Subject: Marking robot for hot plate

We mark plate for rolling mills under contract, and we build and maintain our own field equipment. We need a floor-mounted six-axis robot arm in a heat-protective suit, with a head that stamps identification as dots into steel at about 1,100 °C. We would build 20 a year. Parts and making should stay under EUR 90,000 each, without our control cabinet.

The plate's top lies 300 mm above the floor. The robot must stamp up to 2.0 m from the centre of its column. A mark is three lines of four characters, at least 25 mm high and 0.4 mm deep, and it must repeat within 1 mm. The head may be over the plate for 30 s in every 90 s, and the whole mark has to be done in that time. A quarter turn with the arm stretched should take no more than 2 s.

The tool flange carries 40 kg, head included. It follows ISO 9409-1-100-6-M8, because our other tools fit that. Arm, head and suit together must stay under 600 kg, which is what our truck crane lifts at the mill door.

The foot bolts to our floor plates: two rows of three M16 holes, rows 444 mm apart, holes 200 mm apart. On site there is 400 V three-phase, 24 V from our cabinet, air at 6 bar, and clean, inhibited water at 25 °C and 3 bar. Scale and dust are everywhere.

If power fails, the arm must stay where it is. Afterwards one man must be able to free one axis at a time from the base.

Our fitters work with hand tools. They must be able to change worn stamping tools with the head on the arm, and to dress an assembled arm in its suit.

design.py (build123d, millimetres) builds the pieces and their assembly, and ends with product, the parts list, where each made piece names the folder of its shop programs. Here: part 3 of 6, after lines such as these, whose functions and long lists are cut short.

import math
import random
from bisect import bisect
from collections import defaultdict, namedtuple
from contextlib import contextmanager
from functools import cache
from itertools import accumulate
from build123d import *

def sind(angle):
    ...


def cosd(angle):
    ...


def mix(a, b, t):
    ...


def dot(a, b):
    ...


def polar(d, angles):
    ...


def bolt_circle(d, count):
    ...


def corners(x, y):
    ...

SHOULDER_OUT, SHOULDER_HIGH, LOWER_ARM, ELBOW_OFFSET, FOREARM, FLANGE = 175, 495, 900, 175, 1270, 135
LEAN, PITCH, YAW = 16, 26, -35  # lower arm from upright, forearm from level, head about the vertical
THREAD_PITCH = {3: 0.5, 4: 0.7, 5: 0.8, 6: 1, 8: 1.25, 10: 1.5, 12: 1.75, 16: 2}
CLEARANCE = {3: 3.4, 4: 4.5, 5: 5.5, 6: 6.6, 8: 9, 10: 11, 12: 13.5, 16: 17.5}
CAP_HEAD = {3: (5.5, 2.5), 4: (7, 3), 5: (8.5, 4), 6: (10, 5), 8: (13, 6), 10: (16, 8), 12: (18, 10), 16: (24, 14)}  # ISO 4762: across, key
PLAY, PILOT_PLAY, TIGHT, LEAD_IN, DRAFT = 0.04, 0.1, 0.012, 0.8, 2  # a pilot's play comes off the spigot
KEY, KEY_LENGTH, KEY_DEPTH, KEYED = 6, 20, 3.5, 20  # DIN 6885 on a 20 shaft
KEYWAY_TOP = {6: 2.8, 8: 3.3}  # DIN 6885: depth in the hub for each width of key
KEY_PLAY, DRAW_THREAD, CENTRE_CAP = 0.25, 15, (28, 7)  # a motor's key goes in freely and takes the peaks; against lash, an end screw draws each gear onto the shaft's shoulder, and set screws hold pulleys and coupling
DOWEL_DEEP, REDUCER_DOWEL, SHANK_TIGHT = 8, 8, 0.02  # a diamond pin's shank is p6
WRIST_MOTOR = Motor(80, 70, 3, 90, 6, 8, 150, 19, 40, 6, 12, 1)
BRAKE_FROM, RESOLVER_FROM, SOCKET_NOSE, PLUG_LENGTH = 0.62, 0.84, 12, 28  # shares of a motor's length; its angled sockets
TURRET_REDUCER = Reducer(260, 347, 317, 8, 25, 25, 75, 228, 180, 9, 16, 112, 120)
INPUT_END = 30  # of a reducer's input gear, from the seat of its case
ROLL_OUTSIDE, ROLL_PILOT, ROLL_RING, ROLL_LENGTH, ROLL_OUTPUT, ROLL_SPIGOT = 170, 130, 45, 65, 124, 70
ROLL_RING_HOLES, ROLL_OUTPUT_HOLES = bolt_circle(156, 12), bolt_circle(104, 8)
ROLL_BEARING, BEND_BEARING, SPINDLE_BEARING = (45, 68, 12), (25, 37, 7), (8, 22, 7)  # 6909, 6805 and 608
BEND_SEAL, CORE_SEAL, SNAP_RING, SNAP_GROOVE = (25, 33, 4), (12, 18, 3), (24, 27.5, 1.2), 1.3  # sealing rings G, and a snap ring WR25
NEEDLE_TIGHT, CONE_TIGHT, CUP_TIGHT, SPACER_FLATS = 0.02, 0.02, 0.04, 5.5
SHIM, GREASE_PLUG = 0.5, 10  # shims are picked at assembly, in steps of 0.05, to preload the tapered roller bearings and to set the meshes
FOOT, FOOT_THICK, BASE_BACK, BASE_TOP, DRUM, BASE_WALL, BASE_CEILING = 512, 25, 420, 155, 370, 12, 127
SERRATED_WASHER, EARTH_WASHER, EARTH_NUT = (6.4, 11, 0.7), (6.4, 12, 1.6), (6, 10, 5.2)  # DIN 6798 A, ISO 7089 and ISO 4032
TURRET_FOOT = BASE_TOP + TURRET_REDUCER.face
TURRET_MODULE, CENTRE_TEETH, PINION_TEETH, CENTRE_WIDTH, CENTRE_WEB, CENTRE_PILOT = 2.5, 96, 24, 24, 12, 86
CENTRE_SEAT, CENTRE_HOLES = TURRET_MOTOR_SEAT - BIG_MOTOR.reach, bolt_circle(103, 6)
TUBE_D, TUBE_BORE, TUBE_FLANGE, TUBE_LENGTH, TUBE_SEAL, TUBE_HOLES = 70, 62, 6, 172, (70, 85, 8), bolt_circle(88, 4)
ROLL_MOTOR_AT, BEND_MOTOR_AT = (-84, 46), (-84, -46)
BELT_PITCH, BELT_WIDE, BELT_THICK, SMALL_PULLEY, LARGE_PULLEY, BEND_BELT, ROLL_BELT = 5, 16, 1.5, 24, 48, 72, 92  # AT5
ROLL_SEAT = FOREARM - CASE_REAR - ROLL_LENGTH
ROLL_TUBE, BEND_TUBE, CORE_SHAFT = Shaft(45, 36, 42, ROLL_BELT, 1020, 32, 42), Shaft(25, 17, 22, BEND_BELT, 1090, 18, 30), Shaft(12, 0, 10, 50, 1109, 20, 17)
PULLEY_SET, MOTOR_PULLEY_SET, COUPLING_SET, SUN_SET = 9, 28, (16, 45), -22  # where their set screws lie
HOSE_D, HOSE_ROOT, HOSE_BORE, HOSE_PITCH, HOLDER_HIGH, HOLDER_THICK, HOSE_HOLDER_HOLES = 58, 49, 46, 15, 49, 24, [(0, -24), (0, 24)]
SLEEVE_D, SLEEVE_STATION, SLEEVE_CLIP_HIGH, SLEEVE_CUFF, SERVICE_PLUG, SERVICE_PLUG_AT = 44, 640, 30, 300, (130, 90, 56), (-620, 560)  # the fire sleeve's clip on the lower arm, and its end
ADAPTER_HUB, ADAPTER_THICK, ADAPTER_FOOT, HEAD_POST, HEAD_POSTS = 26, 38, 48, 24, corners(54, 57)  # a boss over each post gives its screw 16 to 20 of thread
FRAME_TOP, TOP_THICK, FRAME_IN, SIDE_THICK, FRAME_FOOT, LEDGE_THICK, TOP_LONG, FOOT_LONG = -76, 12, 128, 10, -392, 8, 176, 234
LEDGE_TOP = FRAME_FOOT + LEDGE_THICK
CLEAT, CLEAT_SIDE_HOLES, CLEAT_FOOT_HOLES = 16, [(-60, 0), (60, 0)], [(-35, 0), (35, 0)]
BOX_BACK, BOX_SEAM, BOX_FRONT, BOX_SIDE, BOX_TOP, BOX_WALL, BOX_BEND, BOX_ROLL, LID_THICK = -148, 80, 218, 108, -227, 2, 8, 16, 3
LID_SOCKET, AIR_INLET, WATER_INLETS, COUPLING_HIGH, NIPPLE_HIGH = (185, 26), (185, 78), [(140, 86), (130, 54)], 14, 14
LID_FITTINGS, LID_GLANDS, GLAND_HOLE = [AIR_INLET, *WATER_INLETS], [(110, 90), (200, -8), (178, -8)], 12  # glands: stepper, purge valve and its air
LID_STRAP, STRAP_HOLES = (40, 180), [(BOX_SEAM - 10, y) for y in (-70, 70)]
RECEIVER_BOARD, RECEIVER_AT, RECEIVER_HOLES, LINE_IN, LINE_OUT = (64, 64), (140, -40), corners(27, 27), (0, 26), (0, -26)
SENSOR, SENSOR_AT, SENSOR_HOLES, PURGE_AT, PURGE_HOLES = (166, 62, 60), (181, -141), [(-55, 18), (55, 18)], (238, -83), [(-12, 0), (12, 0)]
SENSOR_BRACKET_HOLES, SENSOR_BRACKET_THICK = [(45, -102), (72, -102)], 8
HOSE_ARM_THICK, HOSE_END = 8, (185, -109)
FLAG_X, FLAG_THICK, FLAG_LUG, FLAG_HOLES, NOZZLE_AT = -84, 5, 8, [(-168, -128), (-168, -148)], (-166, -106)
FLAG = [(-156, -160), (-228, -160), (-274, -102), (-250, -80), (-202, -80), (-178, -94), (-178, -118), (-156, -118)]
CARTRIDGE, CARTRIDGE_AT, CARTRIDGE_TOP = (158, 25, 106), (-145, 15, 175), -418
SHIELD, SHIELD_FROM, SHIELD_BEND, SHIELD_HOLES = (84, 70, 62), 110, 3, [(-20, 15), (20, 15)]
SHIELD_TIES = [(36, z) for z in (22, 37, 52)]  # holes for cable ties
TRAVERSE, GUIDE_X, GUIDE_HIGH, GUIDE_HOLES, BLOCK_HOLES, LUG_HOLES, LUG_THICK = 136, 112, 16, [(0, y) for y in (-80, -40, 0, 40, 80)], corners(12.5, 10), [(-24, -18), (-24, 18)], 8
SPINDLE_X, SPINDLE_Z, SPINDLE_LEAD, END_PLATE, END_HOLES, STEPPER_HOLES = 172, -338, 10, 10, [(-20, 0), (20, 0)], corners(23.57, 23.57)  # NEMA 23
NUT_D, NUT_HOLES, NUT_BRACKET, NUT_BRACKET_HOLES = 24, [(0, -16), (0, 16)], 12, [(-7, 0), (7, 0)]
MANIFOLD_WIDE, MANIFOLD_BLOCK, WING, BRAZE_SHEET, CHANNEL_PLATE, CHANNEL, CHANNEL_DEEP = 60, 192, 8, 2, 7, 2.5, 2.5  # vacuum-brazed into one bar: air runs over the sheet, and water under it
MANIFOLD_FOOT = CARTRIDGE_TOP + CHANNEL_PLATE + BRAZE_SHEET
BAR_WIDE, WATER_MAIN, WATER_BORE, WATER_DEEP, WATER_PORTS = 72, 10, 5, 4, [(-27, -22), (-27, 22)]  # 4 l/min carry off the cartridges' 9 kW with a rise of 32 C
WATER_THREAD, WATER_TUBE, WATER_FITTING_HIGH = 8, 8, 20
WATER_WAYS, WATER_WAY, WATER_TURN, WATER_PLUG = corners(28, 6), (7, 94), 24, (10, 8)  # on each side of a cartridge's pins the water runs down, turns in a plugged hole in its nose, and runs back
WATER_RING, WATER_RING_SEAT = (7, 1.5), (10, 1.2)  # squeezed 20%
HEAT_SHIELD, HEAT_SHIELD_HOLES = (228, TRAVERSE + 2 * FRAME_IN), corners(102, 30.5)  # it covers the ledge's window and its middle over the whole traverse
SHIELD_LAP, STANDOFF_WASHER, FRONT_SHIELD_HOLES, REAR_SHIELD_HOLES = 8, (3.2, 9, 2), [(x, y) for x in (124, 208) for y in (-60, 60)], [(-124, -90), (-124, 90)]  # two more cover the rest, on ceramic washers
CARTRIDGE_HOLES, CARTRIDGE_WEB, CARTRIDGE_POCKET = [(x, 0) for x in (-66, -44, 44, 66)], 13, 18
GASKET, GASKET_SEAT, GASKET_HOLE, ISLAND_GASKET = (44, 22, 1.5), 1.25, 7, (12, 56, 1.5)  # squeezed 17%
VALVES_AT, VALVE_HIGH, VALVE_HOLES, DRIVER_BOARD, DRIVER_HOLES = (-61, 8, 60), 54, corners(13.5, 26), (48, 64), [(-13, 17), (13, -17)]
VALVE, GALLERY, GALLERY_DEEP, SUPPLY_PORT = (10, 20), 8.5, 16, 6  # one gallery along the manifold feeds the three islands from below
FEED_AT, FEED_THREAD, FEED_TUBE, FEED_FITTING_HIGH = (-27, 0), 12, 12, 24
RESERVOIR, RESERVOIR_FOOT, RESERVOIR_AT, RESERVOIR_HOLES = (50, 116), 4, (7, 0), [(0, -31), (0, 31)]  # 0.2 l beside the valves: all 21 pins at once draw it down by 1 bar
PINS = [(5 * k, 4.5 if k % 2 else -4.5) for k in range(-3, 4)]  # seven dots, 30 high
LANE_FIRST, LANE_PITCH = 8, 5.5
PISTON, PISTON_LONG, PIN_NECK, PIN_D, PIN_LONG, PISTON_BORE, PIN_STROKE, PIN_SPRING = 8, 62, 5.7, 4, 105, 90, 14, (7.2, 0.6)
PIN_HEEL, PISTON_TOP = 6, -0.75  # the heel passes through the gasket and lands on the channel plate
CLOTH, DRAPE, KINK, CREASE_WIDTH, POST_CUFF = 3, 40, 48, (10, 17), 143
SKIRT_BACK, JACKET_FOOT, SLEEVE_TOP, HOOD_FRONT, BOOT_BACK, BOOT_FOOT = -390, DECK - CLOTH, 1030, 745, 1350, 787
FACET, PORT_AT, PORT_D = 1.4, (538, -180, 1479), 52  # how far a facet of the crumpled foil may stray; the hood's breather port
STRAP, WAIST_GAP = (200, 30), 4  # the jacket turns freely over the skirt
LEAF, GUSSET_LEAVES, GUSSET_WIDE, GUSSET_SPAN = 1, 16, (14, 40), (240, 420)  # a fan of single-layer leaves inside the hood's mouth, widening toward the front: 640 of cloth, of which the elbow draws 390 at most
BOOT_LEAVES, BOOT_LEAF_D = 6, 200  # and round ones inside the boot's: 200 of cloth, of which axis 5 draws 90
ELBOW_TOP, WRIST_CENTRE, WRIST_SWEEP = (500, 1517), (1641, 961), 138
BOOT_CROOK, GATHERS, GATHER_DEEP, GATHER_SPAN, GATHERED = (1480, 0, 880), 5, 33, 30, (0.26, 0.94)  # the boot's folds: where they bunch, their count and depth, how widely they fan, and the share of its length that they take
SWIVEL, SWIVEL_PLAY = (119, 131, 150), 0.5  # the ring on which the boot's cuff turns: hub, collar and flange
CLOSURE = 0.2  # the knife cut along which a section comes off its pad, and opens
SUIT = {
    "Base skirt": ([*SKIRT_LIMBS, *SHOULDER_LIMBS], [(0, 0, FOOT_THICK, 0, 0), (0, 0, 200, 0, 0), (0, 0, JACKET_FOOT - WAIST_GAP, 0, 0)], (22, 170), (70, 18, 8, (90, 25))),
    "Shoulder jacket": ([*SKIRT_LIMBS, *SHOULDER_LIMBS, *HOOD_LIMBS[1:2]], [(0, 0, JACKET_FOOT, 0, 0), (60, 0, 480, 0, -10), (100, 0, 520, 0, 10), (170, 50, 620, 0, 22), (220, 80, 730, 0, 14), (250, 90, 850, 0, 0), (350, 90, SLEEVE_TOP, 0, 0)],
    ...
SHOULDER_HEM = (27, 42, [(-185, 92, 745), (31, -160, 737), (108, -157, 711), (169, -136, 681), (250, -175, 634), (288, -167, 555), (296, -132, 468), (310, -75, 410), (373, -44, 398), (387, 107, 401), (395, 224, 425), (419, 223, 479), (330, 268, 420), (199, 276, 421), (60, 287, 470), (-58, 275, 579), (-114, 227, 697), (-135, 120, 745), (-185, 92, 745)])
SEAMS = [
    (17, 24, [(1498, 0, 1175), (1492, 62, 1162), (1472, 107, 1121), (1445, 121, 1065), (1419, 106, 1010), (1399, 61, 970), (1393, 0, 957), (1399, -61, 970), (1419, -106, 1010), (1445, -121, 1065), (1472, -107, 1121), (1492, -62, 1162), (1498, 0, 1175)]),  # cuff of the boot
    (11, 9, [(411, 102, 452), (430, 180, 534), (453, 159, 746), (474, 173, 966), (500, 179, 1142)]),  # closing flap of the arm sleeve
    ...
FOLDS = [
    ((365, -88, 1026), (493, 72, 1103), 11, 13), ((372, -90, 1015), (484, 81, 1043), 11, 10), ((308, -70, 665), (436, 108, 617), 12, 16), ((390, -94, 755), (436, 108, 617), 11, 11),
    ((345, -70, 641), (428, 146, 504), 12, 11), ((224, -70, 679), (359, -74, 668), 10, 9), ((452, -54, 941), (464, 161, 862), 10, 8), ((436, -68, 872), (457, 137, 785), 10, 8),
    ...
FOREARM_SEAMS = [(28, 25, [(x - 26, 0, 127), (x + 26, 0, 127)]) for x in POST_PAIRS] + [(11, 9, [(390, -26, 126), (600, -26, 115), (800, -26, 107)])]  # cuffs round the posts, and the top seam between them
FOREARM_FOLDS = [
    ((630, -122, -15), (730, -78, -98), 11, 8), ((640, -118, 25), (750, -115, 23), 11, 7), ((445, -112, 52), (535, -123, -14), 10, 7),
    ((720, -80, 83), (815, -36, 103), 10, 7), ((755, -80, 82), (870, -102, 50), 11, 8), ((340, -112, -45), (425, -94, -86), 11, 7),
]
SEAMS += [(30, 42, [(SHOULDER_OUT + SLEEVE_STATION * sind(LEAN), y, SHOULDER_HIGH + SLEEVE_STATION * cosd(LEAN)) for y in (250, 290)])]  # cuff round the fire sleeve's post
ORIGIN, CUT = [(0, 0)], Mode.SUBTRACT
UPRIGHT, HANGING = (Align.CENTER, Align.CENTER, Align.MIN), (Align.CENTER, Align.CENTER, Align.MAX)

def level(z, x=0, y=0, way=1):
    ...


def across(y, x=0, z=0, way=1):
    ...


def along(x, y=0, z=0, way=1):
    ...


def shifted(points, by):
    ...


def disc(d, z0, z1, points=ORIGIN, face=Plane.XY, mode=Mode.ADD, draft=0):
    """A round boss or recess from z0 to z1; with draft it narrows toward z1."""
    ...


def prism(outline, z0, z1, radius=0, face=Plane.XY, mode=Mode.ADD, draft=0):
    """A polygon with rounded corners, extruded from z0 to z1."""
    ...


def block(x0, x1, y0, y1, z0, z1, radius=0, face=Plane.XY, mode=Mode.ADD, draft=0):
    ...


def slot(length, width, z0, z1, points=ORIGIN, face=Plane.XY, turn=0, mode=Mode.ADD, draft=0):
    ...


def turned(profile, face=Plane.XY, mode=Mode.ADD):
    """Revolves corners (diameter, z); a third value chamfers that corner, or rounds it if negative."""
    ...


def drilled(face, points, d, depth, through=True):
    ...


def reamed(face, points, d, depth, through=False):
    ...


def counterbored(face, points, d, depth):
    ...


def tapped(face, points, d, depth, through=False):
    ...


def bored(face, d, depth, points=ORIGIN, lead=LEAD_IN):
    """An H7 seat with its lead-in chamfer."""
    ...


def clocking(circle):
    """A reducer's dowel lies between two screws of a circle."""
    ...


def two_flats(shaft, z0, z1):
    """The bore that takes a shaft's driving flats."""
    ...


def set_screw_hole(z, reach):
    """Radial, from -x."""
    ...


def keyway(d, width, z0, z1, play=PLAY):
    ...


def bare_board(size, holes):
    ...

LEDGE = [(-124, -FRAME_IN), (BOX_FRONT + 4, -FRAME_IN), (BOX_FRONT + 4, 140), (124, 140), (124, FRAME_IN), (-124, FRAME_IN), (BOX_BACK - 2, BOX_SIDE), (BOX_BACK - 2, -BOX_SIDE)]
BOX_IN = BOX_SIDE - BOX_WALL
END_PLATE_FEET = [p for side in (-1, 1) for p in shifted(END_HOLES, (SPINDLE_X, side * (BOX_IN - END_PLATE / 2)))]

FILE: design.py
def make_cleat():
    with BuildPart() as cleat:
        Box(150, CLEAT, CLEAT, align=UPRIGHT)
        drilled(level(CLEAT), CLEAT_FOOT_HOLES, CLEARANCE[5], CLEAT)
        tapped(across(CLEAT / 2, 0, CLEAT / 2), CLEAT_SIDE_HOLES, 6, CLEAT, through=True)
    return cleat.part


BOX_HIGH = BOX_TOP - LID_THICK - LEDGE_TOP
MOTOR_NOTCH = (BOX_FRONT - SPINDLE_X, 60, SPINDLE_Z - LEDGE_TOP + 31)  # from the corner, wide, high


def box_half(legs, bend):
    """A U of sheet: its closed end at x = 0, its legs toward -x."""
    block(-legs - 20, 0, -BOX_SIDE, BOX_SIDE, 0, BOX_HIGH, bend + BOX_WALL)
    block(-legs - 20, -BOX_WALL, -BOX_IN, BOX_IN, 0, BOX_HIGH, bend, mode=CUT)
    split(bisect_by=along(-legs))


def make_box_front():
    at, wide, high = MOTOR_NOTCH
    with BuildPart() as half:
        box_half(BOX_FRONT - BOX_SEAM, BOX_BEND)
        block(-at - wide / 2, -at + wide / 2, 0, BOX_SIDE, 0, high, mode=CUT)
        disc(CLEARANCE[6], 0, BOX_SIDE, [(-at, CLEAT / 2)], Plane.XZ, CUT)
    return half.part


def make_box_back():
    with BuildPart() as half:
        box_half(BOX_SEAM - BOX_BACK, BOX_ROLL)
        disc(CLEARANCE[6], -BOX_WALL, 0, shifted(CLEAT_SIDE_HOLES, (0, CLEAT / 2)), Plane.YZ, CUT)
    return half.part


def make_box_lid():
    with BuildPart() as lid:
        block(BOX_BACK, BOX_FRONT, -BOX_SIDE, BOX_SIDE, 0, LID_THICK, BOX_BEND + BOX_WALL)
        split(bisect_by=along(BOX_SEAM))
        for d, points in ((20.5, [LID_SOCKET, *LID_FITTINGS]), (GLAND_HOLE, LID_GLANDS), (CLEARANCE[3], shifted(RECEIVER_HOLES, RECEIVER_AT))):
            disc(d, 0, LID_THICK, points, mode=CUT)
    return lid.part


def make_hood_lid():
    """With the box's back it forms a hood, which slides off rearward with the head in place"""
    with BuildPart() as lid:
        block(BOX_BACK, BOX_FRONT, -BOX_SIDE, BOX_SIDE, 0, LID_THICK, BOX_ROLL + BOX_WALL)
        split(bisect_by=along(BOX_SEAM, way=-1))
        disc(CLEARANCE[4], 0, LID_THICK, STRAP_HOLES, mode=CUT)
    return lid.part


def make_lid_strap():
    with BuildPart() as strap:
        prism(shifted(corners(LID_STRAP[0] / 2, LID_STRAP[1] / 2), (BOX_SEAM, 0)), 0, 2 * LID_THICK, 4)
        tapped(level(2 * LID_THICK), STRAP_HOLES, 4, 2 * LID_THICK, through=True)
    return strap.part

def make_heat_shield():
    with BuildPart() as shield:  # bright sheet, which slides under the ledge with the pin bar
        prism(corners(HEAT_SHIELD[0] / 2, HEAT_SHIELD[1] / 2), 0, BOX_WALL, 8)
        prism(corners(MANIFOLD_BLOCK / 2 + 0.3, MANIFOLD_WIDE / 2 + 0.3), 0, BOX_WALL, mode=CUT)
        disc(CLEARANCE[3], 0, BOX_WALL, HEAT_SHIELD_HOLES, mode=CUT)
        disc(CLEARANCE[5], 0, BOX_WALL, [p for p in CARTRIDGE_SCREWS if MANIFOLD_BLOCK < 2 * abs(p[0]) < HEAT_SHIELD[0]], mode=CUT)  # room for the tips of two screws
    return shield.part


def ledge_shield(way, holes):
    """Bright sheet, which an air gap parts from the ledge"""
    prism(LEDGE, 0, BOX_WALL, 4)
    split(bisect_by=along(way * (HEAT_SHIELD[0] / 2 - SHIELD_LAP), way=way))
    disc(CLEARANCE[3], 0, BOX_WALL, holes, mode=CUT)


def make_front_shield():
    with BuildPart() as shield:
        ledge_shield(1, FRONT_SHIELD_HOLES)
        disc(CAP_HEAD[5][0] + 2, 0, BOX_WALL, END_PLATE_FEET, mode=CUT)
    return shield.part


def make_rear_shield():
    with BuildPart() as shield:
        ledge_shield(-1, REAR_SHIELD_HOLES)
    return shield.part


def make_line_receiver_board():
    return bare_board(RECEIVER_BOARD, RECEIVER_HOLES)


def make_stepper_shield():
    wide, long, high = SHIELD
    with BuildPart() as shield:  # bright sheet between the stepper and the hot plate
        for wall, mode in ((0, Mode.ADD), (BOX_WALL, CUT)):
            block(wall - wide / 2, wide / 2 - wall, wall, 2 * high, -long, 0, SHIELD_BEND + BOX_WALL - wall, Plane.XZ, mode)
        split(bisect_by=level(high, way=-1))
        disc(CLEARANCE[4], 0, BOX_WALL, SHIELD_HOLES, mode=CUT)
        disc(CLEARANCE[4], wide / 2 - BOX_WALL, wide / 2, SHIELD_TIES, Plane.YZ, CUT)
    return shield.part


def make_sensor_bracket():
    with BuildPart() as bracket:
        prism([(34, -124), (100, -124), (100, -134), (260, -134), (260, -70), (200, -70), (190, -80), (34, -80)], 0, SENSOR_BRACKET_THICK, 4)
        drilled(level(SENSOR_BRACKET_THICK), SENSOR_BRACKET_HOLES + shifted(SENSOR_HOLES, SENSOR_AT) + shifted(PURGE_HOLES, PURGE_AT), CLEARANCE[5], SENSOR_BRACKET_THICK)
    return bracket.part


def make_hose_arm():
    with BuildPart() as arm:
        block(52, 236, -151, -92, 0, HOSE_ARM_THICK, 4)
        drilled(level(HOSE_ARM_THICK), shifted([p[::-1] for p in HOSE_HOLDER_HOLES], HOSE_END), CLEARANCE[6], HOSE_ARM_THICK)
    return arm.part


def make_flag_lug():
    with BuildPart() as lug:
        block(-177, -FRAME_IN - SIDE_THICK, -158, -96, 0, FLAG_LUG)
        tapped(level(FLAG_LUG), FLAG_HOLES, 4, FLAG_LUG, through=True)
        tapped(level(FLAG_LUG), [NOZZLE_AT], 5, FLAG_LUG, through=True)
    return lug.part


def make_sensor_flag():
    with BuildPart() as flag:
        prism(FLAG, 0, FLAG_THICK, 8)
        drilled(level(FLAG_THICK), FLAG_HOLES, CLEARANCE[4], FLAG_THICK)
    return flag.part


def end_plate():
    """Stands on the ledge, with the spindle's axis at the origin"""
    foot = LEDGE_TOP - SPINDLE_Z
    block(-30, 30, foot, 30, 0, END_PLATE)
    tapped(across(foot, 0, END_PLATE / 2, -1), END_HOLES, 5, 10)


def make_stepper_plate():
    with BuildPart() as plate:
        end_plate()
        bored(level(END_PLATE), 38.1, END_PLATE)  # NEMA 23 pilot
        drilled(level(END_PLATE), STEPPER_HOLES, CLEARANCE[4], END_PLATE)
    return plate.part


def make_spindle_plate():
    with BuildPart() as plate:
        end_plate()
        drilled(level(END_PLATE), ORIGIN, 18, END_PLATE)
        bored(level(END_PLATE), SPINDLE_BEARING[1], SPINDLE_BEARING[2] + 1, lead=0.5)
        tapped(level(END_PLATE), [(0, LEDGE_TOP + CLEAT / 2 - SPINDLE_Z)], 6, END_PLATE, through=True)
    return plate.part


def make_carriage_lug():
    with BuildPart() as lug:
        block(-32, 17, -36, 36, 0, LUG_THICK, 4)
        drilled(level(LUG_THICK), BLOCK_HOLES, CLEARANCE[3], LUG_THICK)
        drilled(level(LUG_THICK), LUG_HOLES, CLEARANCE[6], LUG_THICK)
        tapped(level(LUG_THICK), NUT_BRACKET_HOLES, 5, LUG_THICK, through=True)
        tapped(level(LUG_THICK), shifted(RESERVOIR_HOLES, RESERVOIR_AT), 4, LUG_THICK, through=True)
    return lug.part


CARRIAGE_TOP = LEDGE_TOP + GUIDE_HIGH
NUT_RISE = SPINDLE_Z - CARRIAGE_TOP - LUG_THICK


def make_nut_bracket():
    with BuildPart() as bracket:
        block(GUIDE_X - SPINDLE_X - 14, 20, -NUT_RISE, NUT_RISE, 0, NUT_BRACKET)
        bored(level(NUT_BRACKET), NUT_D + 0.5, NUT_BRACKET)
        tapped(level(NUT_BRACKET), NUT_HOLES, 4, NUT_BRACKET, through=True)
        drilled(across(NUT_RISE, GUIDE_X - SPINDLE_X, NUT_BRACKET / 2), NUT_BRACKET_HOLES, CLEARANCE[5], 2 * NUT_RISE)
    return bracket.part


def air_channels():
    """Port, corner and pin of each channel: the nearest pin of a row takes the innermost lane, so none cross"""
    channels = []
    for valves, cartridge in zip(VALVES_AT, CARTRIDGE_AT):
        for side in (1, -1):
            row = sorted(((cartridge + x, y) for x, y in PINS if y * side > 0), key=lambda pin: abs(pin[0] - valves))
            channels += [[(valves, lane := side * (LANE_FIRST + k * LANE_PITCH)), (pin[0], lane), pin] for k, pin in enumerate(row)]
    return channels


BAR_ENDS = (CARTRIDGE_AT[0] - 80, CARTRIDGE_AT[-1] + 80)
CARTRIDGE_SCREWS = [p for x in CARTRIDGE_AT for p in shifted(CARTRIDGE_HOLES, (x, 0))]
LUG_SCREWS = [(side * (GUIDE_X + x), y) for side in (-1, 1) for x, y in LUG_HOLES]
VALVE_SCREWS = [p for x in VALVES_AT for p in shifted(VALVE_HOLES, (x, 0))]


CARTRIDGE_WAYS = [p for x in CARTRIDGE_AT for p in shifted(WATER_WAYS, (x, 0))]
AIR_PORTS, _, PIN_PORTS = map(list, zip(*air_channels()))
ISLAND_PORTS = [(0, y) for _, y in AIR_PORTS[: len(PINS)]]


def water_mains():
    """Feed and return, one along each side of the cartridges"""
    return [[(min(CARTRIDGE_WAYS)[0], y), (max(CARTRIDGE_WAYS)[0], y)] for _, y in WATER_PORTS]


def water_branches():
    """The cartridges' six loops lie side by side between them"""
    return [[(x, math.copysign(WATER_PORTS[0][1], y)), (x, y)] for x, y in CARTRIDGE_WAYS]


def grooves(lines, wide, z0, z1):
    with BuildSketch(level(z0)) as sketch:
        for a, b in (leg for line in lines for leg in zip(line, line[1:])):
            with Locations(tuple(mix(a, b, 0.5))):
                SlotCenterToCenter(math.dist(a, b), wide, rotation=90 * (a[0] == b[0]))
    extrude(sketch.sketch, z1 - z0, mode=CUT)


def gasket_seats(size, stations, z0, z1):
    for x in stations:
        prism(shifted(corners(size[0] / 2 + 0.5, size[1] / 2 + 0.5), (x, 0)), z0, z1, 3.5, mode=CUT)


MANIFOLD_HIGH = CARRIAGE_TOP - MANIFOLD_FOOT
GALLERY_ENDS = [along(way * MANIFOLD_BLOCK / 2, 0, MANIFOLD_HIGH - GALLERY_DEEP, way) for way in (1, -1)]


def make_manifold():
    high, top, under, islands = MANIFOLD_HIGH, level(MANIFOLD_HIGH), level(0, way=-1), [(x, 0) for x in VALVES_AT]
    with BuildPart() as manifold:
        block(*BAR_ENDS, -BAR_WIDE / 2, BAR_WIDE / 2, 0, WING)
        Box(MANIFOLD_BLOCK, MANIFOLD_WIDE, high, align=UPRIGHT)
        grooves(air_channels(), CHANNEL, 0, CHANNEL_DEEP)
        gasket_seats(ISLAND_GASKET, VALVES_AT, high - GASKET_SEAT, high)
        tapped(under, [p for p in CARTRIDGE_SCREWS if abs(p[0]) < MANIFOLD_BLOCK / 2], 5, WING + 2)
        tapped(under, [p for p in CARTRIDGE_SCREWS if abs(p[0]) > MANIFOLD_BLOCK / 2], 5, WING, through=True)
        drilled(top, AIR_PORTS, CHANNEL, high / 2)
        drilled(under, [(x, -y) for x, y in AIR_PORTS], CHANNEL, high / 2)
        for end in GALLERY_ENDS:
            drilled(end, ORIGIN, GALLERY, MANIFOLD_BLOCK / 2)
            tapped(end, ORIGIN, GREASE_PLUG, GREASE_PLUG + 3)
        drilled(top, islands, SUPPLY_PORT, GALLERY_DEEP, through=False)
        tapped(top, [FEED_AT], FEED_THREAD, GALLERY_DEEP - 2 * THREAD_PITCH[FEED_THREAD])
        tapped(top, LUG_SCREWS, 6, 14)
        tapped(under, HEAT_SHIELD_HOLES, 3, WING, through=True)
        tapped(top, VALVE_SCREWS, 3, 8)
        tapped(top, WATER_PORTS, WATER_THREAD, 10)
        drilled(under, WATER_PORTS, WATER_BORE, high - 10)
    return manifold.part


def make_braze_sheet():
    with BuildPart() as sheet:  # clad with filler on both faces
        block(*BAR_ENDS, -BAR_WIDE / 2, BAR_WIDE / 2, 0, BRAZE_SHEET)
        for d, points in ((CHANNEL, PIN_PORTS), (WATER_BORE, WATER_PORTS), (CLEARANCE[5], CARTRIDGE_SCREWS)):
            disc(d, 0, BRAZE_SHEET, points, mode=CUT)
    return sheet.part


def make_channel_plate():
    top, floor = level(CHANNEL_PLATE), CHANNEL_PLATE - WATER_DEEP
    with BuildPart() as plate:
        block(*BAR_ENDS, -BAR_WIDE / 2, BAR_WIDE / 2, 0, CHANNEL_PLATE)
        grooves(water_mains(), WATER_MAIN, floor, CHANNEL_PLATE)
        grooves(water_branches(), WATER_BORE, floor, CHANNEL_PLATE)
        gasket_seats(GASKET, CARTRIDGE_AT, 0, GASKET_SEAT)
        for d, points in ((CHANNEL, PIN_PORTS), (WATER_BORE, CARTRIDGE_WAYS), (CLEARANCE[5], CARTRIDGE_SCREWS)):
            drilled(top, points, d, CHANNEL_PLATE)
    return plate.part


def make_island_gasket():
    with BuildPart() as gasket:  # it fits either way round
        prism(corners(ISLAND_GASKET[0] / 2, ISLAND_GASKET[1] / 2), 0, ISLAND_GASKET[2], 3)
        disc(CHANNEL + 0.5, 0, ISLAND_GASKET[2], sorted({(0, side * y) for _, y in ISLAND_PORTS for side in (1, -1)}), mode=CUT)
        disc(SUPPLY_PORT + 0.5, 0, ISLAND_GASKET[2], mode=CUT)
    return gasket.part


def make_cartridge_gasket():
    with BuildPart() as gasket:
        prism(corners(GASKET[0] / 2, GASKET[1] / 2), 0, GASKET[2], 3)
        disc(GASKET_HOLE, 0, GASKET[2], PINS, mode=CUT)
    return gasket.part


def make_valve_driver_board():
    return bare_board(DRIVER_BOARD, DRIVER_HOLES)


CARTRIDGE_NOSE, WATER_PLUGS = level(-CARTRIDGE[2], way=-1), [(x, 0) for x, _ in WATER_WAYS[:2]]


def make_pin_cartridge():
    """Screwed on from below, so that it is changed with the head in place and its water uncoupled."""
    high, nose = CARTRIDGE[2], CARTRIDGE_NOSE
    with BuildPart() as cartridge:
        Box(*CARTRIDGE, align=HANGING)
        reamed(level(0), PINS, PISTON, PISTON_BORE - 1)
        drilled(nose, [(x, -y) for x, y in PINS], CLEARANCE[PIN_D], high - PISTON_BORE)  # the air under the piston leaves along the shank and keeps scale out
        drilled(level(0), CARTRIDGE_HOLES, CLEARANCE[5], CARTRIDGE_WEB)
        counterbored(nose, CARTRIDGE_HOLES, CARTRIDGE_POCKET, high - CARTRIDGE_WEB)
        drilled(level(0), WATER_WAYS, *WATER_WAY, through=False)
        counterbored(level(0), WATER_WAYS, *WATER_RING_SEAT)
        drilled(nose, WATER_PLUGS, WATER_PLUG[0] - THREAD_PITCH[WATER_PLUG[0]], WATER_TURN, through=False)
        tapped(nose, WATER_PLUGS, *WATER_PLUG)
    return cartridge.part


def make_stamping_pin():
    piston, shoulder = PISTON - PLAY, PIN_STROKE - PISTON_BORE  # with no plate under it, the neck lands before the spring is solid
    with BuildPart() as pin:
        turned([(0, GASKET_SEAT), (PIN_HEEL, GASKET_SEAT), (PIN_HEEL, PISTON_TOP), (piston, PISTON_TOP, 0.5), (piston, -PISTON_LONG), (PIN_NECK, -PISTON_LONG), (PIN_NECK, shoulder), (PIN_D, shoulder), (PIN_D, 1.75 - PIN_LONG), (0.5, -PIN_LONG), (0, -PIN_LONG)])
    return pin.part


def make_pin_spring():
    outer, wire = PIN_SPRING
    return sleeve(outer - 2 * wire, outer, PISTON_BORE - PISTON_LONG)

# ---------------------------------------------------------------- heat suit


def outside(p, limbs):
    """How far the point p lies outside the blended limbs."""
    least = 1e6
    for (x, z, tilt), rows in limbs:
        s, a = (p[0] - x) * sind(tilt) + (p[2] - z) * cosd(tilt), (p[0] - x) * cosd(tilt) - (p[2] - z) * sind(tilt)
        k = min(max(bisect(rows, (s,)), 1), len(rows) - 1)
        t = min(max((s - rows[k - 1][0]) / (rows[k][0] - rows[k - 1][0]), 0), 1)
        _, a0, a1, y0, y1, r = mix(rows[k - 1], rows[k], t)
        u, v, w = max(a0 - a, a - a1) + r, max(y0 - p[1], p[1] - y1) + r, max(rows[0][0] - s, s - rows[-1][0]) + r
        gap = math.hypot(max(u, 0), max(v, 0), max(w, 0)) + min(max(u, v, w), 0) - r
        least = min(least, gap) - max(DRAPE - abs(least - gap), 0) ** 2 / (4 * DRAPE)
    return least


def laid_on(p, limbs):
    """The point of the limbs' skin that is nearest to p."""
    for _ in range(2):
        gap = outside(p, limbs)
        way = [outside([c + (i == k) for i, c in enumerate(p)], limbs) - gap for k in range(3)]
        p = [c - gap * w / max(math.hypot(*way), 0.7) ** 2 for c, w in zip(p, way)]
    return p


def spaced(line, count):
    """count + 1 points at even steps along a line of points."""
    run = [0, *accumulate(map(math.dist, line, line[1:]))]
    spots = [(min(bisect(run, s := run[-1] * k / count), len(line) - 1), s) for k in range(count + 1)]
    return [mix(line[i - 1], line[i], (s - run[i - 1]) / (run[i] - run[i - 1])) for i, s in spots]


def lifted(rings, height, mouths, span=6):
    """Rings moved outward by height(point, ring number), square to their run over span rings each way; the first and last stay in the planes of the mouths."""
    out, last = [], len(rings) - 1
    for i, ring in enumerate(rings):
        out.append([])
        for k, p in enumerate(ring):
            u = [b - a for a, b in zip(ring[k - 5], ring[(k + 5) % len(ring)])]
            v = [b - a for a, b in zip(rings[max(i - span, 0)][k], rings[min(i + span, last)][k])]
            normal = [u[j - 2] * v[j - 1] - u[j - 1] * v[j - 2] for j in range(3)]
            rise, across = height(p, i) / math.hypot(*normal), mouths[i > last / 2]
            slip = max(1 - min(i, last - i) / 4, 0) * normal[across] / (v[across] or 1)
            out[-1].append([c + rise * (n - slip * w) for c, n, w in zip(p, normal, v)])
    return out


def eased(rings, stiffness):
    """Each point drawn a little toward its four neighbours."""
    return [rings[0], *([[(stiffness * own + sum(rest)) / (stiffness + 4) for own, *rest in zip(b[k], a[k], c[k], b[k - 1], b[(k + 1) % len(b)])] for k in range(len(b))] for a, b, c in zip(rings, rings[1:], rings[2:])), rings[-1]]


def unkinked(rings):
    """Three layers of cloth don't fold sharply: each kink is eased, with the points round it."""
    n = len(rings[0])
    for _ in range(8):
        soft, kinks = eased(rings, 2), set()
        for i, (a, b, c) in enumerate(zip(rings, rings[1:], rings[2:]), 1):
            for k in range(n):
                fan = [b[k - 1], a[k], b[(k + 1) % n], c[k]]
                normals = [facing(b[k], fan[j - 1], fan[j])[0] for j in range(4)]
                if min(dot(*normals[::2]), dot(*normals[1::2])) < cosd(KINK):
                    kinks |= {(i + di, (k + dk) % n) for di in (-1, 0, 1) for dk in (-1, 0, 1)}
        rings = [[soft[i][k] if (i, k) in kinks else p for k, p in enumerate(ring)] for i, ring in enumerate(rings)]
    return rings


def ridge(p, a, b, width, height, tapered):
    """Height at p of a crease that runs from a to b."""
    t = min(max(sum((c - u) * (v - u) for c, u, v in zip(p, a, b)) / math.dist(a, b) ** 2, 0), 1)
    return height * math.exp(-((math.dist(p, mix(a, b, t)) / width) ** 2)) * (math.sin(math.pi * t) if tapered else 1)


def hemmed(rings, limbs):
    """The thick roll that stands out of the hollow between turret cover and arm."""
    width, height, line = SHOULDER_HEM
    ways = [Vector(*(outside([c + DRAPE * (i == k) for i, c in enumerate(p)], limbs) - outside([c - DRAPE * (i == k) for i, c in enumerate(p)], limbs) for k in range(3))).normalized() for p in line]

    def rolled(p):
        share = max(ridge(p, a, b, width, 1, False) for a, b in zip(line, line[1:]))
        if share < 0.02:
            return p
        way = sum((w / (math.dist(p, q) + width) ** 4 for w, q in zip(ways, line)), Vector())
        return [c + height * math.tanh(2.5 * share**1.5) * w / way.length for c, w in zip(p, way)]

    return [[rolled(p) for p in ring] for ring in rings]


def swept(p):
    """The rolling wrist keeps a room free in the boot, which flattens toward the front."""
    ray = Vector(*p) - (WRIST_CENTRE[0], 0, WRIST_CENTRE[1])
    ahead = max((ray.X * cosd(PITCH) - ray.Z * sind(PITCH)) / ray.length - 0.7, 0)
    return list(Vector(*p) + ray.normalized() * max(WRIST_SWEEP - 100 * ahead - ray.length, 0))


def gather(p, share):
    """Height of the boot's ring folds, which are deepest inside the bend and pull out as the wrist straightens or rolls."""
    run = min(max((share - GATHERED[0]) / (GATHERED[1] - GATHERED[0]), 0), 1)
    inside = min(max(1.3 - math.dist(p, BOOT_CROOK) / 330, 0.3), 1)
    wave = cosd(360 * GATHERS * run + 60 * sind(180 * run) * sind(1.3 * p[1] + 250 * run))
    return GATHER_DEEP * inside * (1 - math.tanh(wave) / math.tanh(1)) / 2


@cache
def lining(name):
    """The inner face of a suit section as rings of points, with its seams and creases, and the axes across its two mouths."""
    limbs, spine, (along, around), (count, length, depth, lie) = SUIT[name]
    mouths, rings = [0 if station[3] == 90 else 2 for station in (spine[0], spine[-1])], []
    for x, y, z, tilt, flare in [mix(a, b, k / 10) for a, b in zip(spine, spine[1:]) for k in range(10)] + [spine[-1]]:
        ring = []
        for turn in range(90, 451, 6):
            way = (cosd(flare) * cosd(turn) * cosd(tilt) + sind(flare) * sind(tilt), cosd(flare) * sind(turn), sind(flare) * cosd(tilt) - cosd(flare) * cosd(turn) * sind(tilt))
            p = (x, y, z)
            while (gap := outside(p, limbs)) < -0.05:
                p = [c - 0.8 * gap * w for c, w in zip(p, way)]
            ring.append(p)
        rings.append(spaced(ring, around)[:-1])
    rings = list(zip(*(spaced(line, along) for line in zip(*rings))))
    for sweep_number in range(9):
        if sweep_number == 6:
            rings[1:-1] = [[laid_on(p, limbs) for p in ring] for ring in rings[1:-1]]
        rings = eased(rings, 1)
    dice, creases = random.Random(name), list(FOREARM_FOLDS if name == "Forearm sleeve" else FOLDS)
    for _ in range(count):
        i, k, slant, half = dice.randrange(along), dice.randrange(around), dice.gauss(*lie), dice.uniform(0.5, 1) * length / 2
        a, b = (rings[min(max(round(i + s * half * sind(slant)), 2), along - 2)][round(k + s * half * cosd(slant)) % around] for s in (-1, 1))
        if math.dist(a, b) > 40:
            creases.append((a, b, dice.uniform(*CREASE_WIDTH), depth * dice.choice((1, 0.7, -0.6, -0.8))))
    seams = [[(a, b, width, height) for a, b in zip(line, line[1:])] for width, height, line in (FOREARM_SEAMS if name == "Forearm sleeve" else SEAMS)]
    near = lambda p, folds: [f for f in folds if math.dist(p, f[0]) + math.dist(p, f[1]) < math.dist(f[0], f[1]) + 5 * f[2]]

    def height(p, i):
        crumple = 1.3 * depth * math.tanh(sum(ridge(p, *f, True) for f in near(p, creases)) / (1.3 * depth))
        lapped = min(p[0] - 340, 900 - p[0]) if name == "Forearm sleeve" else max(HOOD_FRONT - 125 - p[0] + max(p[2] - 1300, 0) / 2, p[0] - BOOT_BACK - max(p[2] - 950, 0) / 2) if p[0] > 600 else p[0] - SKIRT_BACK - 10
        slack = max(min(i / 3, (along - i) / 3, lapped / 30, math.dist(p, PORT_AT) / PORT_D - 0.8, 1), 0)  # it lies smooth at rims, laps and the port
        seam = max((ridge(p, *f, False) for seam in seams for f in near(p, seam)), default=0)
        if name == "Wrist boot":
            return crumple * min(slack, max(GATHERED[1] * along - i, 0) / 6) ** 2 + seam
        return crumple * slack**2 + seam

    rings = lifted(rings, height, mouths)
    if name == "Shoulder jacket":
        rings = hemmed(rings, limbs)
    if name == "Wrist boot":
        rings = [[swept(p) for p in ring] for ring in lifted(rings, lambda p, i: gather(p, i / along), mouths, GATHER_SPAN)]
    return unkinked(eased(rings, 5)), mouths


def facing(a, b, c):
    """A triangle's unit normal, and its height over its longest side."""
    u, v = [q - p for p, q in zip(a, b)], [q - p for p, q in zip(a, c)]
    normal = [u[j - 2] * v[j - 1] - u[j - 1] * v[j - 2] for j in range(3)]
    size = math.hypot(*normal) or 1e-9
    return [n / size for n in normal], size / max(math.dist(a, b), math.dist(b, c), math.dist(c, a))


@cache
def facets(name):
    """Foil-faced cloth doesn't stretch: it buckles into flat facets, large where it lies slack and small in the creases. Gives corners and triangles."""
    rings, _ = lining(name)
    n, points = len(rings[0]), [p for ring in rings for p in ring]
    fans, planes = [set() for _ in points], [[0] * 10 for _ in points]
    pairs = [(i, j) for i in range(4) for j in range(i, 4)]
    terms = [[(*p, 1)[i] * (*p, 1)[j] * (1 + (i != j)) for i, j in pairs] for p in points]
    for a in range(len(points) - n):
        b = a - a % n + (a + 1) % n
        for triangle in ((a, b, b + n), (a, b + n, a + n)):
            normal = facing(*(points[k] for k in triangle))[0]
            plane = (*normal, -dot(normal, points[a]))
            for k in triangle:
                fans[k].add(triangle)
                planes[k] = [q + plane[i] * plane[j] for q, (i, j) in zip(planes[k], pairs)]
    ups = [tuple(Vector(*map(sum, zip(*(facing(*(points[k] for k in t))[0] for t in fan)))).normalized()) for fan in fans]
    lean = lambda triangles, faces: min(dot(face[0], ups[k]) for t, face in zip(triangles, faces) for k in t)
    beside = lambda a: {k for triangle in fans[a] for k in triangle} - {a}
    stray = lambda a, b: dot(planes[a], terms[b]) / (planes[a][0] + planes[a][4] + planes[a][7])
    for limit in (0.1, 0.2, 0.35, 0.5, 0.7, 0.85, 1, 1):
        for a in random.Random(0).sample(range(n, len(points) - n), len(points) - 2 * n):
            for off, b in sorted((stray(a, b), b) for b in beside(a)):
                if off > (limit * FACET) ** 2:
                    break
                moved = {t: tuple(b if k == a else k for k in t) for t in fans[a] if b not in t}
                old, new = ([facing(*(points[k] for k in t)) for t in side] for side in (moved, moved.values()))
                if len(beside(a) & beside(b)) == 2 and lean(moved.values(), new) >= min(0.82, lean(moved, old)) and min(w[1] for w in new) >= min(1 + 4 * limit, *(o[1] for o in old)):
                    for t in list(fans[a]):
                        for k in t:
                            fans[k].remove(t)
                    for t in moved.values():
                        for k in t:
                            fans[k].add(t)
                    planes[b] = [p + q for p, q in zip(planes[a], planes[b])]
                    break
    return {k: points[k] for k, fan in enumerate(fans) if fan}, sorted(set().union(*fans))


def suit_section(name, opening=None):
    (rings, mouths), (inner, triangles) = lining(name), facets(name)
    n, normals, outer = len(rings[0]), {k: [] for k in inner}, {}
    for triangle in triangles:
        for k in triangle:
            normals[k].append(facing(*(inner[i] for i in triangle))[0])
    rims = (range(n), range((len(rings) - 1) * n, len(rings) * n))
    for k, around in normals.items():
        free, shift = [not any(k in rim and j == axis for rim, axis in zip(rims, mouths)) for j in range(3)], [0, 0, 0]
        for _ in range(6 if all(free) else 9):
            shift = [s + free[j] * sum((CLOTH - dot(shift, m)) * m[j] for m in around) / len(around) for j, s in enumerate(shift)]
        outer[k] = [p + s for p, s in zip(inner[k], shift)]
    corners = [[side[k] for k in triangle[::way]] for side, way in ((outer, 1), (inner, -1)) for triangle in triangles]
    corners += [[inner[rim[k - 1]], inner[rim[k]], outer[rim[k]], outer[rim[k - 1]]] for rim in rims for k in range(n)]
    with BuildPart() as section:
        add(Solid(Shell([Face(Wire.make_polygon([tuple(p) for p in polygon])) for polygon in corners])), clean=False)
        if opening:
            split(bisect_by=opening)
        spine = [(x, z) for x, _, z, _, _ in SUIT[name][1]]
        with BuildSketch(across(0, way=-1)):  # the closure, along the far side
            with BuildLine():
                Polyline(tuple(mix(spine[1], spine[0], 1.2)), *spine[1:-1], tuple(mix(spine[-2], spine[-1], 1.2)))
                offset(amount=CLOSURE / 2)
            make_face()
        extrude(amount=2 * FOOT, dir=(0, 1, 0), mode=CUT, clean=False)
    return section.part


def make_base_skirt():
    return suit_section("Base skirt", along(SKIRT_BACK))  # open round the connector panel


def make_shoulder_jacket():
    return suit_section("Shoulder jacket")  # turret cover and arm sleeve in one, joined at their rolled hem


def make_elbow_hood():
    return suit_section("Elbow hood", across(SLEEVE_CUFF, way=-1))  # open at the cuff round the fire sleeve's post, below which its closure only laps, so that it rises past the post


def make_forearm_sleeve():
    return suit_section("Forearm sleeve", level(POST_CUFF, way=-1))  # open at the two cuffs round the rail's posts


def make_wrist_boot():
    return suit_section("Wrist boot")


def make_breather_patch():
    with BuildPart() as patch:
        disc(PORT_D, 0, CLOTH)
    return patch.part


def make_suit_strap():
    with BuildPart() as strap:  # sewn inside the suit, and held on the casting by self-adhesive hook tape
        block(-STRAP[0], 0, -STRAP[1] / 2, STRAP[1] / 2, 0, CLOTH, 3)
    return strap.part


def make_foot_band():
    rim = sorted((p[:2] for p in lining("Base skirt")[0][0][::2] if p[0] > SKIRT_BACK + 20), key=lambda p: math.atan2(p[1], p[0]))
    lap = FOOT / 2 - 16
    with BuildPart() as band:  # the skirt's hem, held on the foot by self-adhesive hook tape
        prism([*rim, (rim[-1][0], lap), (lap, lap), (lap, -lap), (rim[0][0], -lap)], 0, CLOTH)
    return band.part


def make_waist_band():
    rim = [p[:2] for p in lining("Shoulder jacket")[0][0][::2] if min(p[:2]) < 5]  # open where the arm swings down
    with BuildPart() as band:  # stiffens the jacket's lower hem
        prism(rim + [mix((0, 0), p, 0.9) for p in rim[::-1]], 0, CLOTH)
    return band.part


def rim_at(rings, z):
    """Where a lining first rises through the height z."""
    rim = []
    for line in list(zip(*rings))[::2]:
        a, b = next((a, b) for a, b in zip(line, line[1:]) if b[2] > z)
        rim.append(mix(a, b, (z - a[2]) / (b[2] - a[2]))[:2])
    return rim


GUSSET_TOP = SLEEVE_TOP + CLOTH + GUSSET_LEAVES * LEAF


def crescent(z, thick, gap=0):
    """Lies inside the hood at the height z; open at the back, where the hood has cloth to spare and the hose rail folds past the arm."""
    centre, (back, front) = SUIT["Elbow hood"][1][0][:2], GUSSET_SPAN
    outer, inner = (sorted((p for p in rim_at(lining("Elbow hood")[0], high) if p[0] > back), key=lambda p: math.atan2(p[1] - centre[1], p[0] - centre[0])) for high in (z, SLEEVE_TOP))
    inward = lambda p, by: mix(p, centre, by / math.dist(p, centre))
    wide = lambda p: GUSSET_WIDE[0] + (GUSSET_WIDE[1] - GUSSET_WIDE[0]) * min((p[0] - back) / (front - back), 1) ** 2
    with BuildPart() as piece:
        prism([inward(p, gap) for p in outer] + [inward(p, wide(p)) for p in inner[::-1]], 0, thick)
    return piece.part


def make_sleeve_band():
    return crescent(SLEEVE_TOP, CLOTH)  # joins the gusset to the jacket


def make_gusset_leaf():
    return crescent(SLEEVE_TOP, LEAF, 2)  # sewn to its neighbours along its inner and its outer edge in turn


def make_hood_band():
    return crescent(GUSSET_TOP + CLOTH / 2, CLOTH)  # joins the gusset to the hood, whose rim hangs free below it


CUFF_SEAT = SWIVEL_PLAY / 2 + CLOTH - ADAPTER_HUB
CUFF_TOP = CUFF_SEAT + BOOT_LEAVES * LEAF


def make_cuff_ring():
    """Turns freely on the head adapter's hub, so that axes 4 and 6 don't twist the boot"""
    (hub, collar, flange), top = SWIVEL, -SWIVEL_PLAY / 2
    with BuildPart() as ring:
        turned([(hub + SWIVEL_PLAY, CUFF_SEAT - CLOTH, LEAD_IN), (flange, CUFF_SEAT - CLOTH), (flange, CUFF_SEAT), (collar, CUFF_SEAT), (collar, top, LEAD_IN), (hub + SWIVEL_PLAY, top)])
    return ring.part


def make_boot_leaf():
    return sleeve(SWIVEL[1] + 1, BOOT_LEAF_D, LEAF)  # sewn like the gusset's

def make_boot_cuff():
    rim = rim_at(lining("Wrist boot")[0][::-1], WRIST_CENTRE[1] - FLANGE + CUFF_TOP)
    with BuildPart() as cuff:  # closes the boot round its ring
        prism(shifted(rim, (-WRIST_CENTRE[0], 0)), 0, CLOTH)
        disc(SWIVEL[1] + 1, 0, CLOTH, mode=CUT)
    return cuff.part


# ---------------------------------------------------------------- bought parts


@cache
def cap_screw(d, length):
    head, key = CAP_HEAD[d]
    with BuildPart() as screw:
        turned([(0, -length), (d, -length, min(0.12 * d, 0.6)), (d, 0), (head, 0), (head, d, d / 10), (0, d)])
        prism(bolt_circle(key / cosd(30), 6), 0.45 * d, d, mode=CUT)
    return screw.part


@cache
def sleeve(bore, outside, width):
    with BuildPart() as ring:
        disc(outside, 0, width)
        if bore:
            disc(bore, 0, width, mode=CUT)
    return ring.part


def hex_nut(bore, flats, height):
    with BuildPart() as nut:
        prism(bolt_circle(flats / cosd(30), 6), 0, height)
        disc(bore, 0, height, mode=CUT)
    return nut.part


def serrated_washer():
    """Its teeth are pressed flat."""
    _, outside, thick = SERRATED_WASHER
    with BuildPart() as washer:
        add(sleeve(*SERRATED_WASHER))
        with PolarLocations(outside / 2, 12):
            Box(2.4, 0.5, thick, align=UPRIGHT, mode=CUT)
    return washer.part


def set_screw(d, length):
    """Its tip is at the origin."""
    with BuildPart() as screw:
        turned([(0, 0), (d, 0, 0.75), (d, length), (0, length)])
        prism(bolt_circle(d / 2 / cosd(30), 6), length / 2, length, mode=CUT)
    return screw.part


def dowel(d):
    with BuildPart() as pin:
        turned([(0, 0), (d, 0, d / 10), (d, 2 * DOWEL_DEEP, d / 10), (0, 2 * DOWEL_DEEP)])
    return pin.part


def diamond_pin(d):
    """Its head bears only along y, so it clocks a piece without fighting the pilot."""
    with BuildPart() as pin:
        turned([(0, 0), (d + SHANK_TIGHT, 0, d / 10), (d + SHANK_TIGHT, DOWEL_DEEP), (d, DOWEL_DEEP), (d, 2 * DOWEL_DEEP, d / 10), (0, 2 * DOWEL_DEEP)])
        for side in (-1, 1):
            prism([(side * x * d, y * d) for x, y in ((0.12, 0.5), (0.4, 0), (0.12, -0.5), (1, -0.5), (1, 0.5))], DOWEL_DEEP, 2 * DOWEL_DEEP, mode=CUT)
    return pin.part


def parallel_key():
    with BuildPart() as key:
        slot(KEY_LENGTH, KEY + TIGHT, KEYED / 2 - KEY_DEPTH, KEYED / 2 - KEY_DEPTH + KEY, face=along(0), turn=90)
    return key.part


def o_ring(bore, cord):
    with BuildPart() as ring:
        Torus((bore + cord) / 2, cord / 2)
    return ring.part


def lip_seal(bore, outside, width):
    with BuildPart() as seal:
        turned([(bore + 3, 0), (outside, 0), (outside, width, 0.5), (outside - 3, width), (outside - 3, 1.5), (bore + 5, 1.5), (bore + 4, width - 1), (bore, width - 1), (bore, width - 3)])
    return seal.part


def needle_bearing(bore, outside, width):
    with BuildPart() as bearing:
        turned([(bore + PLAY, 0, 0.3), (outside + NEEDLE_TIGHT, 0, 0.3), (outside + NEEDLE_TIGHT, width, 0.3), (bore + PLAY, width, 0.3)])
    return bearing.part


def sealing_ring(bore, outside, width):
    """A lip seal as slim as a needle bearing; its lip faces +z."""
    with BuildPart() as seal:
        turned([(bore + 1, 0), (outside + CUP_TIGHT, 0, 0.3), (outside + CUP_TIGHT, width, 0.3), (outside - 2, width), (outside - 2, 1), (bore + 2.4, 1), (bore + 1.6, width - 0.5), (bore, width - 0.5), (bore, width - 1.2)])
    return seal.part


def snap_ring():
    with BuildPart() as ring:
        add(sleeve(*SNAP_RING))
        block(0, SNAP_RING[1], -1, 1, 0, SNAP_RING[2], mode=CUT)
    return ring.part


def ball_ring(bore, outside, width, outer):
    """One ring of a sealed ball bearing; the inner one carries the track of the balls."""
    split_at, track = bore + 0.32 * (outside - bore) + 0.06 * outer, bore + 0.7 * (outside - bore) + 0.06 * outer
    tight = TIGHT if bore > 10 else TIGHT / 2
    side, low, high = outside + tight if outer else bore - tight, 0.3 * width - 0.02 * outer, 0.7 * width + 0.02 * outer
    with BuildPart() as ring:
        turned([(side, 0, 0.3), (split_at, 0), (split_at, low), (track, low), (track, high), (split_at, high), (split_at, width), (side, width, 0.3)])
    return ring.part


@cache
def taper_cone(bore, outside, width):
    """Inner ring and rollers of a tapered roller bearing, its back at z = 0."""
    with BuildPart() as cone:
        turned([(bore - CONE_TIGHT, 0, 1), (bore + 12, 0), (bore + 12, 2), (outside - 3, 3.5), (outside - 8, width - 1.5), (bore + 6, width - 1.5), (bore + 6, width), (bore - CONE_TIGHT, width, 0.5)])
    return cone.part


@cache
def taper_cup(bore, outside, width):
    with BuildPart() as cup:
        turned([(outside - 2.96, 3), (outside + CUP_TIGHT, 3), (outside + CUP_TIGHT, width, 1), (outside - 7.96, width), (outside - 7.96, width - 1.5), (outside - 2.96, 3.5)])
    return cup.part


def socket_faces(m):
    """Where a motor's power and resolver plugs go on."""
    middles = ((BRAKE_FROM + RESOLVER_FROM) / 2, (RESOLVER_FROM + 1) / 2)
    return [across(m.hand * SOCKET_NOSE, m.square / 2 + m.plug / 2 + 4, -share * m.length, m.hand) for share in middles]


def motor_socket(m, face):
    half = m.plug / 2 + 2
    block(-half - 14, half, -half, half, -2 * SOCKET_NOSE, 0, 2, face)
    disc(m.plug, 0, 8, face=face)


def motor_section(m, z0, z1):
    with BuildSketch(level(z0)) as section:
        Rectangle(m.square, m.square)
        Rectangle(*[m.circle - CAP_HEAD[m.screw][0] - 3] * 2, rotation=45, mode=Mode.INTERSECT)
    extrude(section.sketch, z1 - z0)


def rotor_profile(m, gap=0):
    """Shaft, magnet drum, brake disc and resolver rotor; with gap, the room round them."""
    journal, profile = m.shaft + 6 + gap / 10, []
    for share, start, end in ((0.55, 0.12, BRAKE_FROM - 0.08), (0.66, BRAKE_FROM + 0.05, BRAKE_FROM + 0.09), (0.35, RESOLVER_FROM + 0.03, 0.95)):
        profile += [(journal, gap / 2 - start * m.length), (share * m.square + gap, gap / 2 - start * m.length), (share * m.square + gap, -gap / 2 - end * m.length), (journal, -gap / 2 - end * m.length)]
    return [(0, 6), (journal, 6), *profile[:-1], (0, profile[-1][1])]


@cache
def motor_stator(m):
    with BuildPart() as stator:
        prism(corners(m.square / 2, m.square / 2), -m.flange, 0, m.screw)
        turned([(0, 0), (m.pilot - PLAY, 0), (m.pilot - PLAY, m.spigot, LEAD_IN), (0, m.spigot)])
        motor_section(m, -BRAKE_FROM * m.length, -m.flange)
        disc(CLEARANCE[m.screw], -m.flange, 0, bolt_circle(m.circle, 4), mode=CUT)
        turned(rotor_profile(m, 1), mode=CUT)
    return stator.part


@cache
def motor_rotor(m):
    with BuildPart() as rotor:
        turned(rotor_profile(m))
        turned([(0, 0), (m.shaft, 0), (m.shaft, m.reach - 0.5, LEAD_IN), (0, m.reach - 0.5)])
        slot(m.reach / 2, m.key, 0, m.shaft / 2 + KEYWAY_TOP[m.key] - 0.3, [(0, 0.7 * m.reach)], along(0), 90)
        disc(m.key, m.reach - 20, m.reach, mode=CUT)
    return rotor.part


@cache
def motor_brake(m):
    with BuildPart() as brake:
        motor_section(m, -RESOLVER_FROM * m.length, -BRAKE_FROM * m.length)
        motor_socket(m, socket_faces(m)[0])
        turned(rotor_profile(m, 1), mode=CUT)
    return brake.part


@cache
def motor_resolver(m):
    with BuildPart() as resolver:
        turned([(0, -m.length), (m.square - 10, -m.length, 4), (m.square - 10, -RESOLVER_FROM * m.length), (0, -RESOLVER_FROM * m.length)])
        motor_socket(m, socket_faces(m)[1])
        turned(rotor_profile(m, 1), mode=CUT)
    return resolver.part


@cache
def motor_plug(m):
    with BuildPart() as plug:
        turned([(m.plug, 0), (m.plug + 4, 0), (m.plug + 4, 14, 1), (m.plug, 14), (m.plug - 1, PLUG_LENGTH), (0, PLUG_LENGTH), (0, 8), (m.plug, 8)])
    return plug.part


def raceway(d, z0, z1, gap, wide=16):
    return [(d + gap, z0 - gap / 2), (d + wide + gap, z0 - gap / 2), (d + wide + gap, z1 + gap / 2), (d + gap, z1 + gap / 2)]


def reducer_case(r):
    top = r.face - 12
    with BuildPart() as case:
        turned([(r.output + 0.1, -r.sunk), *raceway(r.output, 0, r.flange, 0.1), (r.output + 0.1, top), (r.pilot - PILOT_PLAY, top, 2), (r.pilot - PILOT_PLAY, r.flange), (r.outside, r.flange, 1), (r.outside, 0, 1), (r.pilot - PILOT_PLAY, 0), (r.pilot - PILOT_PLAY, -r.sunk, 1)])
        disc(CLEARANCE[12], 0, r.flange, bolt_circle(r.circle, r.screws), mode=CUT)
        disc(REDUCER_DOWEL, 0, DOWEL_DEEP, clocking(r.circle), mode=CUT)
    return case.part


def reducer_output(r, hollow=CENTRE_CAP[0]):
    with BuildPart() as output:
        turned([(r.output, 2 - r.sunk), *raceway(r.output, 0, r.flange, 0), (r.output, r.face, 1), (r.spigot - PLAY, r.face), (r.spigot - PLAY, r.face + 5, LEAD_IN), (hollow, r.face + 5, LEAD_IN), (hollow, INPUT_END + 1), (r.input + 0.1, INPUT_END + 1),
                *raceway(r.input, -10, 10, 0.1)[::-1], (r.input + 0.1, 2 - r.sunk)])
        disc(r.out_thread, r.face - 28, r.face, bolt_circle(r.out_circle, r.out_screws), mode=CUT)
        disc(REDUCER_DOWEL, r.face - DOWEL_DEEP, r.face, clocking(r.out_circle), mode=CUT)
        if hollow:
            disc(5, r.face - 7, r.face + 5, TUBE_HOLES, mode=CUT)
    return output.part


def reducer_input(r, m, motor_at):
    with BuildPart() as gear:
        turned([(0, 6 - motor_at), (r.input, 6 - motor_at, 1), *raceway(r.input, -10, 10, 0), (r.input, INPUT_END), (0, INPUT_END)])
        disc(m.shaft, -motor_at, m.reach - motor_at + 1, mode=CUT)
        keyway(m.shaft, m.key, -motor_at, m.reach - motor_at + 1, KEY_PLAY)
        disc(CLEARANCE[m.key], -motor_at, INPUT_END, mode=CUT)
    return gear.part


def turret_reducer_input():
    r, seat = TURRET_REDUCER, TURRET_FOOT - CENTRE_SEAT
    with BuildPart() as gear:
        turned([(TUBE_D + 4, seat - 6), (CENTRE_PILOT - PLAY, seat - 6, LEAD_IN), (CENTRE_PILOT - PLAY, seat), (r.input, seat), *raceway(r.input, -10, 10, 0), (r.input, INPUT_END), (TUBE_D + 4, INPUT_END)])
        disc(8, seat, seat + 16, CENTRE_HOLES, mode=CUT)
    return gear.part


def roll_reducer_case():
    with BuildPart() as case:
        turned([(ROLL_OUTPUT + 0.1, -4), *raceway(ROLL_OUTPUT, 15, 35, 0.1), (ROLL_OUTPUT + 0.1, ROLL_RING), (ROLL_OUTSIDE, ROLL_RING, 1), (ROLL_OUTSIDE, 0, 1), (ROLL_PILOT - PLAY, 0), (ROLL_PILOT - PLAY, -4, 0.5)])
        disc(CLEARANCE[6], 0, ROLL_RING, ROLL_RING_HOLES, mode=CUT)
    return case.part


def roll_reducer_output():
    with BuildPart() as output:
        turned([(ROLL_OUTPUT, 0), *raceway(ROLL_OUTPUT, 15, 35, 0), (ROLL_OUTPUT, ROLL_LENGTH, 1), (ROLL_SPIGOT, ROLL_LENGTH, LEAD_IN), (ROLL_SPIGOT, ROLL_LENGTH - 5), (60.1, ROLL_LENGTH - 5), *raceway(60, 18, 36, 0.1, 28)[::-1], (60.1, 0)])
        disc(8, ROLL_LENGTH - 18, ROLL_LENGTH, ROLL_OUTPUT_HOLES, mode=CUT)
    return output.part


def wave_generator():
    with BuildPart() as generator:
        turned([(ROLL_TUBE.bore, -3), (60, -3), *raceway(60, 18, 36, 0, 28), (60, 56), (ROLL_TUBE.bore, 56)])
        two_flats(ROLL_TUBE, -3, ROLL_TUBE.end - ROLL_SEAT + 2)
    return generator.part


def pulley_d(teeth):
    return teeth * BELT_PITCH / math.pi - 1.22


def pulley_teeth(teeth, z0, z1):
    d, step = pulley_d(teeth), 360 / teeth
    disc(d, z0, z1)
    with BuildSketch(level(z0)) as grooves:
        with PolarLocations(d / 2, teeth, step / 2):
            Rectangle(2.2, 2.7)
    extrude(grooves.sketch, z1 - z0, mode=CUT)


def shaft_pulley(shaft):
    with BuildPart() as pulley:
        pulley_teeth(LARGE_PULLEY, 0, BELT_WIDE + 2)
        for z in (0, BELT_WIDE + 1.2):
            disc(pulley_d(LARGE_PULLEY) + 5, z, z + 0.8)
        disc(shaft.d + 7, 0, shaft.rear)
        two_flats(shaft, 0, shaft.rear)
        set_screw_hole(PULLEY_SET, 40)
    return pulley.part


@cache
def motor_pulley():
    """Toothed along its whole length, so that it serves either belt."""
    with BuildPart() as pulley:
        pulley_teeth(SMALL_PULLEY, 6, 52)
        turned([(0, 6), (pulley_d(SMALL_PULLEY) + 2, 6), (pulley_d(SMALL_PULLEY) + 2, 52, 3), (0, 52)], mode=Mode.INTERSECT)  # leads into the belt
        disc(WRIST_MOTOR.shaft, 6, 52, mode=CUT)
        keyway(WRIST_MOTOR.shaft, WRIST_MOTOR.key, 6, 52, KEY_PLAY)
        set_screw_hole(MOTOR_PULLEY_SET, 20)
    return pulley.part


@cache
def toothed_belt():
    centres, large, small = math.hypot(*ROLL_MOTOR_AT), pulley_d(LARGE_PULLEY), pulley_d(SMALL_PULLEY)
    wrap = math.degrees(math.acos((large - small) / 2 / centres))
    with BuildPart() as belt:
        for grow, mode in ((2 * BELT_THICK, Mode.ADD), (0, CUT)):
            with BuildSketch():
                Circle((large + grow) / 2)
                with Locations((centres, 0)):
                    Circle((small + grow) / 2)
                Polygon(*polar(large + grow, (wrap, -wrap)), *shifted(polar(small + grow, (-wrap, wrap)), (centres, 0)), align=None)
            extrude(amount=BELT_WIDE, mode=mode)
    return belt.part


def shaft_coupling():
    with BuildPart() as coupling:
        turned([(0, 6), (40, 6, 1), (40, 60, 1), (0, 60)])
        disc(WRIST_MOTOR.shaft, 6, 40, mode=CUT)
        keyway(WRIST_MOTOR.shaft, WRIST_MOTOR.key, 6, 40, KEY_PLAY)
        two_flats(CORE_SHAFT, 40, 60)
        for z in COUPLING_SET:
            set_screw_hole(z, 20)
    return coupling.part
